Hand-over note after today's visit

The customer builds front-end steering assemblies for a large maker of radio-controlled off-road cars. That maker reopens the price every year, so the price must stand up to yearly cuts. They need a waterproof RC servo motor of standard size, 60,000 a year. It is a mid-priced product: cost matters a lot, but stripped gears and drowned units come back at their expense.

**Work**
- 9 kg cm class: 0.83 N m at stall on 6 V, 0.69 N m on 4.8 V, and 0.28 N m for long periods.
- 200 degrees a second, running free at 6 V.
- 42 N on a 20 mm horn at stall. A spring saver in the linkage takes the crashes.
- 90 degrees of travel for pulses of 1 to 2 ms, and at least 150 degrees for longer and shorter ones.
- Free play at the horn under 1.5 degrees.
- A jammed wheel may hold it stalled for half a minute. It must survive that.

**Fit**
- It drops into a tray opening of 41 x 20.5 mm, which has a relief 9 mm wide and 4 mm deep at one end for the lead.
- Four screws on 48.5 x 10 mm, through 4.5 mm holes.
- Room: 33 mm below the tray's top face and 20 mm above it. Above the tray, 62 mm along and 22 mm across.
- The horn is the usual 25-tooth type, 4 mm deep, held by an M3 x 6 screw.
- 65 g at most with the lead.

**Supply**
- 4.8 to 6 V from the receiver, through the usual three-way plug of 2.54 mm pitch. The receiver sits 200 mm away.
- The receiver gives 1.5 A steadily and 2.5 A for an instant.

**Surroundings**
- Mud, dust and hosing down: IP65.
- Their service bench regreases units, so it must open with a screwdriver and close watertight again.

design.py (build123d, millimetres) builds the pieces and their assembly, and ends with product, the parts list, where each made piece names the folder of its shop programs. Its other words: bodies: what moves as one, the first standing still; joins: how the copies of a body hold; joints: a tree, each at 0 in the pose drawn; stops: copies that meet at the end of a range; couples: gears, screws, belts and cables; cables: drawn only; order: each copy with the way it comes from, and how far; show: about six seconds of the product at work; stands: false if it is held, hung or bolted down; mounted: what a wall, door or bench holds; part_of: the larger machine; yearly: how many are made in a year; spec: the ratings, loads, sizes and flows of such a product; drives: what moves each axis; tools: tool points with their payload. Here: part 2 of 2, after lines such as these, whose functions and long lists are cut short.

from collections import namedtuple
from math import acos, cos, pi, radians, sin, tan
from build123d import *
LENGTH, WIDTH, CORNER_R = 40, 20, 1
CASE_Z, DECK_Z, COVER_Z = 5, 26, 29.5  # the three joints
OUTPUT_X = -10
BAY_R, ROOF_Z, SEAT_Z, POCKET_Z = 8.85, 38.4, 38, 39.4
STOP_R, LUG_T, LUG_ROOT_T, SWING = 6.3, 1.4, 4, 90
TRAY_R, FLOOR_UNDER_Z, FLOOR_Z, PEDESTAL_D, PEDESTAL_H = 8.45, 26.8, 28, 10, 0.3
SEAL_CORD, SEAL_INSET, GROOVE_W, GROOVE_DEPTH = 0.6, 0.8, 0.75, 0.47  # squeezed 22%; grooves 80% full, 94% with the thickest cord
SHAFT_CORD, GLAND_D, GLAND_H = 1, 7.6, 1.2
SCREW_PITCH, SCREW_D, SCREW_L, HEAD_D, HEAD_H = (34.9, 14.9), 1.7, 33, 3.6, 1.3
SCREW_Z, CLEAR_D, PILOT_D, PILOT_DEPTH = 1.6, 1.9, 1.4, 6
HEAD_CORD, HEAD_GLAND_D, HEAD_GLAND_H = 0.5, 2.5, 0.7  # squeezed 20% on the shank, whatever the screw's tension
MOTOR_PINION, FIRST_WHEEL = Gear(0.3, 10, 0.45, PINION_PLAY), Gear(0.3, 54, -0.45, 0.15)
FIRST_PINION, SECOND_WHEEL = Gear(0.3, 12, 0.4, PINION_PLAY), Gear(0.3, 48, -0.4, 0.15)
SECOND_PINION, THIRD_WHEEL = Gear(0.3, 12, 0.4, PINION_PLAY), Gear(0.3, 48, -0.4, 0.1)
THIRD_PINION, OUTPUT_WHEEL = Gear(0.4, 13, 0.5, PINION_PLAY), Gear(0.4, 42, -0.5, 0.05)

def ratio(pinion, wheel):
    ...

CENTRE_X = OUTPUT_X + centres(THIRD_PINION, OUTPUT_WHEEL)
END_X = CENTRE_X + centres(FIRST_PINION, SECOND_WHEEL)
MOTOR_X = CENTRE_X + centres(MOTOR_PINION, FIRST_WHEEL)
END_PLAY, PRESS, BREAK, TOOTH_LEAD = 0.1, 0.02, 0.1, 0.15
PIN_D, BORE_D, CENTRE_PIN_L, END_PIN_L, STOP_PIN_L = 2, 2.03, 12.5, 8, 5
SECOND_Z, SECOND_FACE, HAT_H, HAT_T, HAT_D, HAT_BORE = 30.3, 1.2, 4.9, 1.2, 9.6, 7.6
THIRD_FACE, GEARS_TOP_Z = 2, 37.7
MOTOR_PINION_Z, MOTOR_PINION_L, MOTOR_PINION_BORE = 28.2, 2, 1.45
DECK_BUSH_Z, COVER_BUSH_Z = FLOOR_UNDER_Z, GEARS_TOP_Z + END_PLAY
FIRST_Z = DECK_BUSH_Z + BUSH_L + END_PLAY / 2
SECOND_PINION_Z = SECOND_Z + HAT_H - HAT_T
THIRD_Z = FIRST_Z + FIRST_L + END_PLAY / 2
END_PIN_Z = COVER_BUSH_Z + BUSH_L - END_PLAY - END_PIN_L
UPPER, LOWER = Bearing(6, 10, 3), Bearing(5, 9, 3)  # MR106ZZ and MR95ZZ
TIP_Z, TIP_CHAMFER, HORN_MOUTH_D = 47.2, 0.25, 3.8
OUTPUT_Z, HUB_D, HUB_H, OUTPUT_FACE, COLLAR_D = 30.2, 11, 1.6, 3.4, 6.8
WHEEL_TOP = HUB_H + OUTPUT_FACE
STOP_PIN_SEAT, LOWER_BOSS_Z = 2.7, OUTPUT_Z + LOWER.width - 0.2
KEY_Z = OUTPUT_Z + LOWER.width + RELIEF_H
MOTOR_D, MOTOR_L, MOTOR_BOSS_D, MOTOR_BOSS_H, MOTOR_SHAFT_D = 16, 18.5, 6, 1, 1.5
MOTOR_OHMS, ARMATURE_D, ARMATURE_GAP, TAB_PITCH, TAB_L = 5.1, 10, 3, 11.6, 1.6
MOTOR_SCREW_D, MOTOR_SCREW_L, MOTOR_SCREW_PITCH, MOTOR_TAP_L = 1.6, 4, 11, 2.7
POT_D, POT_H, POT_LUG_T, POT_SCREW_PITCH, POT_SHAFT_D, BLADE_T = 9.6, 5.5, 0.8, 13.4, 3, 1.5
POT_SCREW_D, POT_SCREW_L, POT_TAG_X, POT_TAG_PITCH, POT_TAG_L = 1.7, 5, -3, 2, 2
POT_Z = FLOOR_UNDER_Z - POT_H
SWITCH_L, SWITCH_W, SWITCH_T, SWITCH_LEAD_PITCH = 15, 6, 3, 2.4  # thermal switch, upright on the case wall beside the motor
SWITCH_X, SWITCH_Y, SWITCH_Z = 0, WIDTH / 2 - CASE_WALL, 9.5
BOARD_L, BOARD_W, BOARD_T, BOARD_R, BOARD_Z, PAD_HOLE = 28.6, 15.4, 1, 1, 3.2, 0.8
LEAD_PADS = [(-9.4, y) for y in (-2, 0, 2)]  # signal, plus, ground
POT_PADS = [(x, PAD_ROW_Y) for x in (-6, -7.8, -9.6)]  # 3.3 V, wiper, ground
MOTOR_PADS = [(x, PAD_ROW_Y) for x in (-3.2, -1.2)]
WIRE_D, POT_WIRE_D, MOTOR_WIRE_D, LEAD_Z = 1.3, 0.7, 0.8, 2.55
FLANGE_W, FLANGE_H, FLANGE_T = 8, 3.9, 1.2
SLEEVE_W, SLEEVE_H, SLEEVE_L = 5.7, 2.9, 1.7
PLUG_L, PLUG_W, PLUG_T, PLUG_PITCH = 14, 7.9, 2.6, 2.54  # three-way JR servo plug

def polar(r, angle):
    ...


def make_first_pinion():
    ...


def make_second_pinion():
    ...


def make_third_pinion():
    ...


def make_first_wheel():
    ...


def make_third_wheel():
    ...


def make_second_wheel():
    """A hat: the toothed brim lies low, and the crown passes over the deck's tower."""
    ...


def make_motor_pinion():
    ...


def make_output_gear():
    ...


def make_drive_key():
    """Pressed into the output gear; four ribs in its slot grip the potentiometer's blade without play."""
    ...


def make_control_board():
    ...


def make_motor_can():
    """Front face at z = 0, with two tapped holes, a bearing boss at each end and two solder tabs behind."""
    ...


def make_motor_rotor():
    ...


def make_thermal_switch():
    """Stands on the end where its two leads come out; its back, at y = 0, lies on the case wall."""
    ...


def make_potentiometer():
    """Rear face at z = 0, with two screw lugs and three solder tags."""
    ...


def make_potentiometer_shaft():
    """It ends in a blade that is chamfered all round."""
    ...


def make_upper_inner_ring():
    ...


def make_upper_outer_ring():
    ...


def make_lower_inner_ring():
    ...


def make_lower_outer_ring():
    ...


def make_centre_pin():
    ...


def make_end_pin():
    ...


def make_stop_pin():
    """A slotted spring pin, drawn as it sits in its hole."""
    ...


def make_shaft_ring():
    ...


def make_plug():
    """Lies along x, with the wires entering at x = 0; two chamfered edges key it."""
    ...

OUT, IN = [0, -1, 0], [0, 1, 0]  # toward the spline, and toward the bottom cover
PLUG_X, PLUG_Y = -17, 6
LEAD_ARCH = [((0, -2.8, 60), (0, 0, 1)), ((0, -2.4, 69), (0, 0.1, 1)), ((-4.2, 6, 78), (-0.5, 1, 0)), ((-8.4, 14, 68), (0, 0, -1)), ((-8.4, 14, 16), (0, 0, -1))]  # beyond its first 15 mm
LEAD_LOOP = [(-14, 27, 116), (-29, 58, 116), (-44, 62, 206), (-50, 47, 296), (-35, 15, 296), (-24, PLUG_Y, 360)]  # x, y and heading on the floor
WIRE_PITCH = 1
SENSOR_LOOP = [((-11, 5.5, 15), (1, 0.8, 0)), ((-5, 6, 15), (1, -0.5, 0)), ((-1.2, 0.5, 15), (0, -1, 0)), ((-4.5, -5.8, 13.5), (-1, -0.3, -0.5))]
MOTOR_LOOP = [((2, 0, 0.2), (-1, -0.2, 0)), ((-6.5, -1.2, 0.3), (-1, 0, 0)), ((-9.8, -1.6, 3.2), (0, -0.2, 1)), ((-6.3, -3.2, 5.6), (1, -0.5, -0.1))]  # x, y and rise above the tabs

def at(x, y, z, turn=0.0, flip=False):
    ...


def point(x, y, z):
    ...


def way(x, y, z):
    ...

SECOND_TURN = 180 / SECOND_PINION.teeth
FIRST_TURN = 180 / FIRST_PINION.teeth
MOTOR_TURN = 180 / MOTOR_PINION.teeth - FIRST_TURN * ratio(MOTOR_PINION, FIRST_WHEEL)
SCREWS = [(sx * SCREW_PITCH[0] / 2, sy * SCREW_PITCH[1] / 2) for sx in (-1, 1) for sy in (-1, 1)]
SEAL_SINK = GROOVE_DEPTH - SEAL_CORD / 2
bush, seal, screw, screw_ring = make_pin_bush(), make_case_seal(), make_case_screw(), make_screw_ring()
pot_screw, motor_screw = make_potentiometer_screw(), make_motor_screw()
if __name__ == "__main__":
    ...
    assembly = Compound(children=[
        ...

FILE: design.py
        *[at(0, 0, z) * seal for z in (CASE_Z - SEAL_SINK, DECK_Z + SEAL_SINK, COVER_Z - SEAL_SINK)],  # Case seal
        *[at(x, y, SCREW_Z, flip=True) * screw for x, y in SCREWS],  # Case screw
        *[at(x, y, SCREW_Z + HEAD_GLAND_H / 2) * screw_ring for x, y in SCREWS],  # Screw ring
        at(OUTPUT_X, 0, OUTPUT_Z) * make_output_gear(),  # Output gear-1
        at(OUTPUT_X, 0, KEY_Z) * make_drive_key(),  # Drive key-1
        at(OUTPUT_X - STOP_R, 0, OUTPUT_Z + WHEEL_TOP - STOP_PIN_SEAT) * make_stop_pin(),  # Stop pin-1
        at(OUTPUT_X, 0, SEAT_Z) * make_upper_inner_ring(),  # Upper inner ring-1
        at(OUTPUT_X, 0, SEAT_Z) * make_upper_outer_ring(),  # Upper outer ring-1
        at(OUTPUT_X, 0, OUTPUT_Z) * make_lower_inner_ring(),  # Lower inner ring-1
        at(OUTPUT_X, 0, OUTPUT_Z) * make_lower_outer_ring(),  # Lower outer ring-1
        at(OUTPUT_X, 0, SEAT_Z + UPPER.width + GLAND_H / 2) * make_shaft_ring(),  # Shaft ring-1
        at(CENTRE_X, 0, THIRD_Z) * make_third_pinion(),  # Third pinion-1
        at(CENTRE_X, 0, GEARS_TOP_Z - THIRD_FACE) * make_third_wheel(),  # Third wheel-1
        at(END_X, 0, SECOND_PINION_Z, SECOND_TURN) * make_second_pinion(),  # Second pinion-1
        at(END_X, 0, SECOND_Z, SECOND_TURN) * make_second_wheel(),  # Second wheel-1
        at(CENTRE_X, 0, FIRST_Z, FIRST_TURN) * make_first_pinion(),  # First pinion-1
        at(CENTRE_X, 0, FIRST_Z, FIRST_TURN) * make_first_wheel(),  # First wheel-1
        at(CENTRE_X, 0, DECK_BUSH_Z) * make_centre_pin(),  # Centre pin-1
        at(END_X, 0, END_PIN_Z) * make_end_pin(),  # End pin-1
        at(CENTRE_X, 0, DECK_BUSH_Z) * bush,  # Pin bush-1
        *[at(x, 0, COVER_BUSH_Z) * bush for x in (CENTRE_X, END_X)],  # Pin bush
        at(MOTOR_X, 0, DECK_Z) * make_motor_can(),  # Motor can-1
        at(MOTOR_X, 0, DECK_Z) * make_motor_rotor(),  # Motor rotor-1
        at(MOTOR_X, 0, MOTOR_PINION_Z, MOTOR_TURN) * make_motor_pinion(),  # Motor pinion-1
        *[at(MOTOR_X, side * MOTOR_SCREW_PITCH / 2, FLOOR_Z) * motor_screw for side in (-1, 1)],  # Motor screw
        at(OUTPUT_X, 0, POT_Z) * make_potentiometer(),  # Potentiometer-1
        at(OUTPUT_X, 0, POT_Z) * make_potentiometer_shaft(),  # Potentiometer shaft-1
        *[at(OUTPUT_X, side * POT_SCREW_PITCH / 2, POT_Z, flip=True) * pot_screw for side in (-1, 1)],  # Potentiometer screw
        at(SWITCH_X, SWITCH_Y, SWITCH_Z) * make_thermal_switch(),  # Thermal switch-1
        at(0, 0, BOARD_Z) * make_control_board(),  # Control board-1
        Pos(PLUG_X, PLUG_Y, 0) * make_plug(),  # Plug-1
    ])


# ---- Product
def made(name, material, finish, **more):
    return {name: {"folder": name.lower().replace(" ", "_"), "material": material, "finish": finish, **more}}


def step(*copies, source=OUT, travel=12):
    return {"put": list(copies), "from": source, "travel": travel}


def first(*copies):
    return {"put": list(copies)}


def hinge(name, x, z, **more):
    return {"name": name, "type": "hinge", "on": "case", "moves": name, "at": point(x, 0, z), "axis": OUT, **more}


def mesh(follows, drive, pinion_gear, wheel_gear, between):
    return {"follows": follows, "drive": drive, "ratio": -ratio(pinion_gear, wheel_gear), "between": between}


def lead_wire(k, colour):
    """One wire of the 250 mm lead: from its hole in the board through the clamp and the grommet, over an arch and round a loop to the plug."""
    side = k - 1
    through = [["case", point(*LEAD_PADS[k], LEAD_Z), way(-1, 0, 0)]]
    through += [["case", point(x, side * WIRE_D, LEAD_Z), way(-1, 0, 0)] for x in (-BOARD_L / 2, -LENGTH / 2 - FLANGE_T - SLEEVE_L)]
    through += [["case", [x + side * WIRE_D, y, z], list(heading)] for (x, y, z), heading in LEAD_ARCH]
    for x, y, heading in LEAD_LOOP:
        dx, dy = polar(1, radians(heading))
        through.append(["case", [x + side * WIRE_D * dy, y - side * WIRE_D * dx, PLUG_T / 2], [dx, dy, 0]])
    through.append(["case", [PLUG_X + 1, PLUG_Y - side * PLUG_PITCH, PLUG_T / 2], [1, 0, 0]])
    return {"d": WIRE_D, "finish": colour, "through": through}


def inner_wire(d, colour, start, loop, pad):
    """From its tag, through a service loop that lets the bottom cover lie open beside the case, down into its hole in the board."""
    path = [start, *loop, ((*pad, BOARD_Z + BOARD_T), (0, 0, -1))]
    return {"d": d, "finish": colour, "through": [["case", point(*place), way(*heading)] for place, heading in path]}


def sensor_wire(k, colour):
    tag = (OUTPUT_X + POT_TAG_X, (k - 1) * POT_TAG_PITCH, POT_Z - POT_TAG_L)
    loop = [((x, y, z + (k - 1) * WIRE_PITCH), heading) for (x, y, z), heading in SENSOR_LOOP]
    return inner_wire(POT_WIRE_D, colour, (tag, (0, 0, -1)), loop, POT_PADS[k])


def motor_wires(k, colour):
    """The first runs straight to the board; the second is cut in two by the thermal switch."""
    side, z = k - 0.5, DECK_Z - MOTOR_L - TAB_L + MOTOR_WIRE_D / 2
    loop = [((x, y + side * WIRE_PITCH, z + rise), heading) for (x, y, rise), heading in MOTOR_LOOP]
    tab = ((MOTOR_X, side * TAB_PITCH, z), (-1, 0, 0))
    if k == 0:
        return [inner_wire(MOTOR_WIRE_D, colour, tab, loop, MOTOR_PADS[k])]
    lead_y = SWITCH_Y - SWITCH_T / 2
    feed = [tab, loop[0], ((-0.6, 3.8, z + 0.2), (0.2, 1, 0)), ((SWITCH_X + SWITCH_LEAD_PITCH / 2, lead_y, SWITCH_Z), (0, 0, 1))]
    back = ((SWITCH_X - SWITCH_LEAD_PITCH / 2, lead_y, SWITCH_Z), (0, 0, -1))
    return [{"d": MOTOR_WIRE_D, "finish": colour, "through": [["case", point(*place), way(*heading)] for place, heading in feed]},
            inner_wire(MOTOR_WIRE_D, colour, back, [((-6, 3, z + 0.5), (-1, -0.7, 0)), *loop[2:]], MOTOR_PADS[k])]


MOTOR = f"brushed DC motor 16 x 18.5, 6 V, 11000 rpm, {MOTOR_OHMS} ohm, 5.2 mN m and 1.2 A stalled, 1.5 shaft with knurled end, with two leads"
POT = "servo potentiometer 5 kohm linear, 220 degrees, 3 mm shaft with two flats"
UPPER_NAME, LOWER_NAME = "ball bearing MR106ZZ 6x10x3", "ball bearing MR95ZZ 5x9x3"
NYLON, BRONZE, BRASS = "PA6-GF30", "phosphor bronze", "brass C360"
CASE_STEEL, STAINLESS, KEY_NYLON = "case-hardening steel 16MnCr5", "stainless steel 420", "PA6"

product = {
    "name": "Waterproof 9 kg RC steering servo",
    "yearly": 60000,
    "pieces": {
        **made("Middle case", "aluminium 6063-T6", "aluminium"),
        **made("Gear cover", NYLON, "black plastic"),
        **made("Gear deck", NYLON, "black plastic"),
        **made("Bottom cover", NYLON, "black plastic", set=True),
        **made("Grommet", "rubber NBR", "black rubber"),
        **made("Top label", "PET", "black plastic"),
        **made("Round sticker", "PET", "#e4e6d6 plastic"),
        **made("Output gear", STAINLESS, "blackened steel"),
        **made("Drive key", KEY_NYLON, "white plastic"),
        **made("Third pinion", CASE_STEEL, "blackened steel"),
        **made("Second pinion", CASE_STEEL, "blackened steel"),
        **made("First pinion", BRONZE, "bronze"),
        **made("Third wheel", CASE_STEEL, "blackened steel"),
        **made("Second wheel", BRASS, "brass"),
        **made("First wheel", BRASS, "brass"),
        **made("Motor pinion", BRASS, "brass"),
        **made("Pin bush", BRASS, "brass"),
        **made("Control board", "FR4", "red plastic"),
        "Motor can": {"bought": MOTOR, "finish": "zinc steel", "material": "steel", "grams": 10.5,
                      "threads": [{"male": False, "d": MOTOR_SCREW_D, "pitch": 0.35, "from": [0, y, 0], "to": [0, y, -MOTOR_TAP_L]} for y in (-MOTOR_SCREW_PITCH / 2, MOTOR_SCREW_PITCH / 2)]},
        "Motor rotor": {"bought": MOTOR, "finish": "steel", "material": "steel", "grams": 4.5},
        "Potentiometer": {"bought": POT, "finish": "black plastic", "material": "PBT-GF30", "grams": 0.9},
        "Potentiometer shaft": {"bought": POT, "finish": "brass", "material": "brass", "grams": 0.6},
        "Thermal switch": {"bought": f"bimetal thermal switch, normally closed, opens at 55 C within 5, closes again when cool, 5 A, 0.05 ohm at most, plastic shell {SWITCH_L} x {SWITCH_W} x {SWITCH_T}, two leads at one end",
                           "finish": "white plastic", "material": "PBT-GF30", "grams": 0.8},
        "Upper inner ring": {"bought": UPPER_NAME, "finish": "steel", "material": "bearing steel 100Cr6", "grams": 0.25},
        "Upper outer ring": {"bought": UPPER_NAME, "finish": "steel", "material": "bearing steel 100Cr6", "grams": 0.5},
        "Lower inner ring": {"bought": LOWER_NAME, "finish": "steel", "material": "bearing steel 100Cr6", "grams": 0.2},
        "Lower outer ring": {"bought": LOWER_NAME, "finish": "steel", "material": "bearing steel 100Cr6", "grams": 0.4},
        "Centre pin": {"bought": f"hardened and ground pin {PIN_D} x {CENTRE_PIN_L}, h6, 60 HRC", "finish": "steel", "material": "bearing steel 100Cr6", "grams": 0.3},
        "End pin": {"bought": f"hardened and ground pin {PIN_D} x {END_PIN_L}, h6, 60 HRC", "finish": "steel", "material": "bearing steel 100Cr6", "grams": 0.2},
        "Stop pin": {"bought": f"slotted spring pin ISO 8752 {PIN_D} x {STOP_PIN_L}", "finish": "stainless steel", "material": "stainless spring steel 301", "grams": 0.08},
        "Case screw": {"bought": f"pan head thread-forming screw for plastics {SCREW_D} x {SCREW_L}, stainless", "finish": "stainless steel", "material": "stainless steel 304", "grams": 0.6,
                       "threads": [{"male": True, "d": SCREW_D, "pitch": -0.6, "from": [0, 0, 8 - SCREW_L], "to": [0, 0, -SCREW_L]}]},
        "Potentiometer screw": {"bought": f"TAPPING {POT_SCREW_D}x{POT_SCREW_L}"},
        "Motor screw": {"bought": f"ISO7045 M{MOTOR_SCREW_D}x{MOTOR_SCREW_L}"},
        "Case seal": {"bought": f"O-ring 34.5 x {SEAL_CORD} NBR 70, cord within 0.05, laid to its groove", "finish": "red rubber", "material": "rubber NBR", "grams": 0.04},
        "Shaft ring": {"bought": f"ORING {UPPER.bore}x{SHAFT_CORD}", "material": "rubber NBR"},
        "Screw ring": {"bought": f"ORING {SCREW_D}x{HEAD_CORD}", "material": "rubber NBR"},
        "Plug": {"bought": "JR servo plug, 3 way, 2.54 pitch, 3 A, crimped on a 250 mm 26 AWG lead", "finish": "black plastic", "material": "PBT-GF30", "grams": 0.5},
    },
    "bodies": {
        "case": ["Middle case-1"],
        "output": ["Output gear-1", "Drive key-1", "Stop pin-1", "Upper inner ring-1", "Lower outer ring-1", "Potentiometer shaft-1"],
        "third gear": ["Third pinion-1", "Third wheel-1"],
        "second gear": ["Second pinion-1", "Second wheel-1"],
        "first gear": ["First pinion-1", "First wheel-1"],
        "rotor": ["Motor rotor-1", "Motor pinion-1"],
    },
    "joins": [
        ["First pinion-1", "First wheel-1", "press"],
        ["Second pinion-1", "Second wheel-1", "press"],
        ["Third pinion-1", "Third wheel-1", "press"],
        ["Motor rotor-1", "Motor pinion-1", "press"],  # the knurl on the shaft is drawn plain
        ["Stop pin-1", "Output gear-1", "press"],
        ["Drive key-1", "Output gear-1", "press"],
        ["Potentiometer shaft-1", "Drive key-1", "press"],
        ["Upper outer ring-1", "Gear cover-1", "press"],
        ["Lower inner ring-1", "Gear deck-1", "press"],
        ["Pin bush-1", "Gear deck-1", "press"],  # the knurl on all three bushes is drawn plain
        ["Pin bush-2", "Gear cover-1", "press"],
        ["Pin bush-3", "Gear cover-1", "press"],
        ["End pin-1", "Gear deck-1", "press"],
        ["Bottom cover-1", "Control board-1", "stake"],
        ["Grommet-1", "Bottom cover-1", "glue"],  # squeezed in its notch and bedded in sealant
        ["Top label-1", "Gear cover-1", "glue"],
        ["Round sticker-1", "Gear cover-1", "glue"],
        ["Thermal switch-1", "Middle case-1", "glue"],
    ],
    "joints": [
        hinge("output", OUTPUT_X, SEAT_Z, range=[-SWING, SWING]),
        hinge("third gear", CENTRE_X, THIRD_Z),
        hinge("second gear", END_X, SECOND_PINION_Z),
        hinge("first gear", CENTRE_X, FIRST_Z),
        hinge("rotor", MOTOR_X, DECK_Z),
    ],
    "stops": [{"joint": "output", "at": end, "between": ["Stop pin-1", "Gear cover-1"]} for end in (-SWING, SWING)],
    "couples": [
        mesh("third gear", "output", THIRD_PINION, OUTPUT_WHEEL, ["Third pinion-1", "Output gear-1"]),
        mesh("second gear", "third gear", SECOND_PINION, THIRD_WHEEL, ["Second pinion-1", "Third wheel-1"]),
        mesh("first gear", "second gear", FIRST_PINION, SECOND_WHEEL, ["First pinion-1", "Second wheel-1"]),
        mesh("rotor", "first gear", MOTOR_PINION, FIRST_WHEEL, ["Motor pinion-1", "First wheel-1"]),
    ],
    # The motor gives 4.8 mN m for each ampere over its idle 0.09 A. Lead, bridge and shunt add 0.4 ohm: it stalls at 1.09 A and 4.8 mN m.
    # 279 to 1 at 76%, less the shaft ring's drag, gives 1.0 N m at 6 V and 0.78 at 4.8 V, for ratings of 0.83 and 0.69; a third of it for good.
    # Running free at 0.15 A it makes 10300 rpm: 221 degrees a second, or 60 degrees from rest in 0.29 s.
    "drives": [{"joint": "output", "by": ["Motor can-1", "Motor rotor-1"], "rated": 0.28, "peak": 0.83, "speed": 200}],
    # The load hangs on the car's own horn, not on the axis: at 20 mm, 42 N at stall and 14 N for good
    "tools": [{"on": "Output gear-1", "at": point(OUTPUT_X, 0, TIP_Z), "payload_kg": 4.2}],
    # Rails: 4.8 to 6 V, 1.1 A at stall and 2 A for a moment at a reversal, from the receiver by the red and brown wires to J1; 3.3 V, 10 mA, from regulator U2.
    # Command: the orange wire, J1.1, through R1 to controller U1. Without pulses U1 lets the bridge coast; there is no stop button.
    # Motor: two 28 AWG wires from M1 and the bridge Q1 to Q4 (5 A), which drives, brakes or coasts; Q5 and Q6 lock a high side out while its low side is on.
    # U1's timer puts 3 microseconds of coasting between any two states. Shunt R3 tells U1 of a stall through R4.
    # The thermal switch sits in the black motor wire and cuts it when the case is hot, whatever U1 and the bridge do.
    # Potentiometer: 3.3 V, wiper and ground by three wires to the holes of RV1, and the wiper to U1's converter. There is no holding brake.
    # U1's program closes the loop, holds the travel short of the stops and cuts the current to 0.4 A after 3 s of stall; it is loaded at TP1 and isn't written here
    "cables": [lead_wire(k, colour) for k, colour in enumerate(("#f08a1c plastic", "#c8102e plastic", "#1e1a18 plastic"))]
    + [sensor_wire(k, colour) for k, colour in enumerate(("red plastic", "white plastic", "black plastic"))]
    + [wire for k, colour in enumerate(("red plastic", "black plastic")) for wire in motor_wires(k, colour)],
    "order": [
        {"group": "first gear", "steps": [first("First wheel-1"), step("First pinion-1", travel=4)]},
        {"group": "second gear", "steps": [first("Second wheel-1"), step("Second pinion-1", travel=4)]},
        {"group": "third gear", "steps": [first("Third wheel-1"), step("Third pinion-1", source=IN, travel=4)]},
        {"group": "output", "steps": [first("Output gear-1"), step("Stop pin-1"), step("Drive key-1", source=IN, travel=7)]},
        {"group": "motor", "steps": [first("Motor can-1", "Motor rotor-1"), step("Motor pinion-1", travel=4)]},
        {"group": "deck", "steps": [
            first("Gear deck-1"),
            step("Pin bush-1"),
            step("End pin-1"),
            step("Potentiometer-1", "Potentiometer shaft-1", source=IN, travel=15),  # with its three wires on
            step("Potentiometer screw-1", "Potentiometer screw-2", source=IN),
            {"put": ["@first gear"], "path": [way(0, 0, COVER_Z + END_PLAY - FIRST_Z), way(0, WIDTH, 0)]},  # it slides over the rim and drops into the tray
            step("Centre pin-1", travel=15),
            step("Lower outer ring-1", "Lower inner ring-1"),  # pressed by the inner ring
            step("@motor", source=IN),
            step("Motor screw-1", "Motor screw-2"),
            step("Case seal-2", source=IN, travel=24)]},
        {"group": "cover", "steps": [first("Gear cover-1"), step("Shaft ring-1", source=IN, travel=15), step("Upper outer ring-1", "Upper inner ring-1", source=IN, travel=15),
                                     step("Pin bush-2", "Pin bush-3", source=IN)]},
        # The lead is threaded through the grommet and soldered to the loose board; the board is staked down on it and the seal laid over both.
        {"group": "bottom", "steps": [first("Bottom cover-1"), step("Grommet-1"), step("Control board-1"), step("Case seal-1")]},
        first("Middle case-1"),
        step("Thermal switch-1", source=IN, travel=22),  # in heat-conducting glue; its leads hang out below, to be soldered with the inner wires
        step("@deck", travel=24),  # heat paste fills the gap between motor and cradle
        step("@second gear"),  # pins and teeth are greased
        step("@output"),  # with the potentiometer centred
        step("@third gear"),
        step("Case seal-3", travel=20),
        step("@cover", travel=20),
        step("@bottom", source=IN),  # the five inner wires are soldered, and the board varnished, while it lies open beside the case
        step(*[f"Screw ring-{k}" for k in (1, 2, 3, 4)], source=IN, travel=4),
        step(*[f"Case screw-{k}" for k in (1, 2, 3, 4)], source=IN, travel=SCREW_L + 4),  # 0.04 N m past seating: 95 N each, 18 MPa under the head
        step("Top label-1"),
        step("Round sticker-1", source=way(0, 1, 0)),
        step("Plug-1", source=[0, 0, 1]),
    ],
    "show": [
        {"move": {"output": 45}, "seconds": 0.8},
        {"move": {"output": -45}, "seconds": 1.2},
        {"move": {"output": SWING}, "seconds": 1.4},
        {"move": {"output": -SWING}, "seconds": 1.8},
        {"move": {"output": 0}, "seconds": 0.8},
    ],
    "stands": False,
    "mounted": ["Gear cover-1"],
    "part_of": "radio-controlled model car",
    "spec": {
        "grams": 59,
        "volts": 6,
        "watts": 6.5,  # stalled; about 0.8 W of heat at the rated torque
        "ip": 65,
        "work": [{"drive": "rotor", "by": "motor", "out": "output", "travel": 2 * SWING, "newtons": 830, "rated": 4.8}],
        # The stall at 6 V, on a 20 mm horn
        "loads": [{"joint": "output", "newton_metres": 1.0}, {"on": "Output gear-1", "newtons": 50, "way": way(0, 1, 0), "at": point(OUTPUT_X, 0, TIP_Z - 1)}],
    },
}
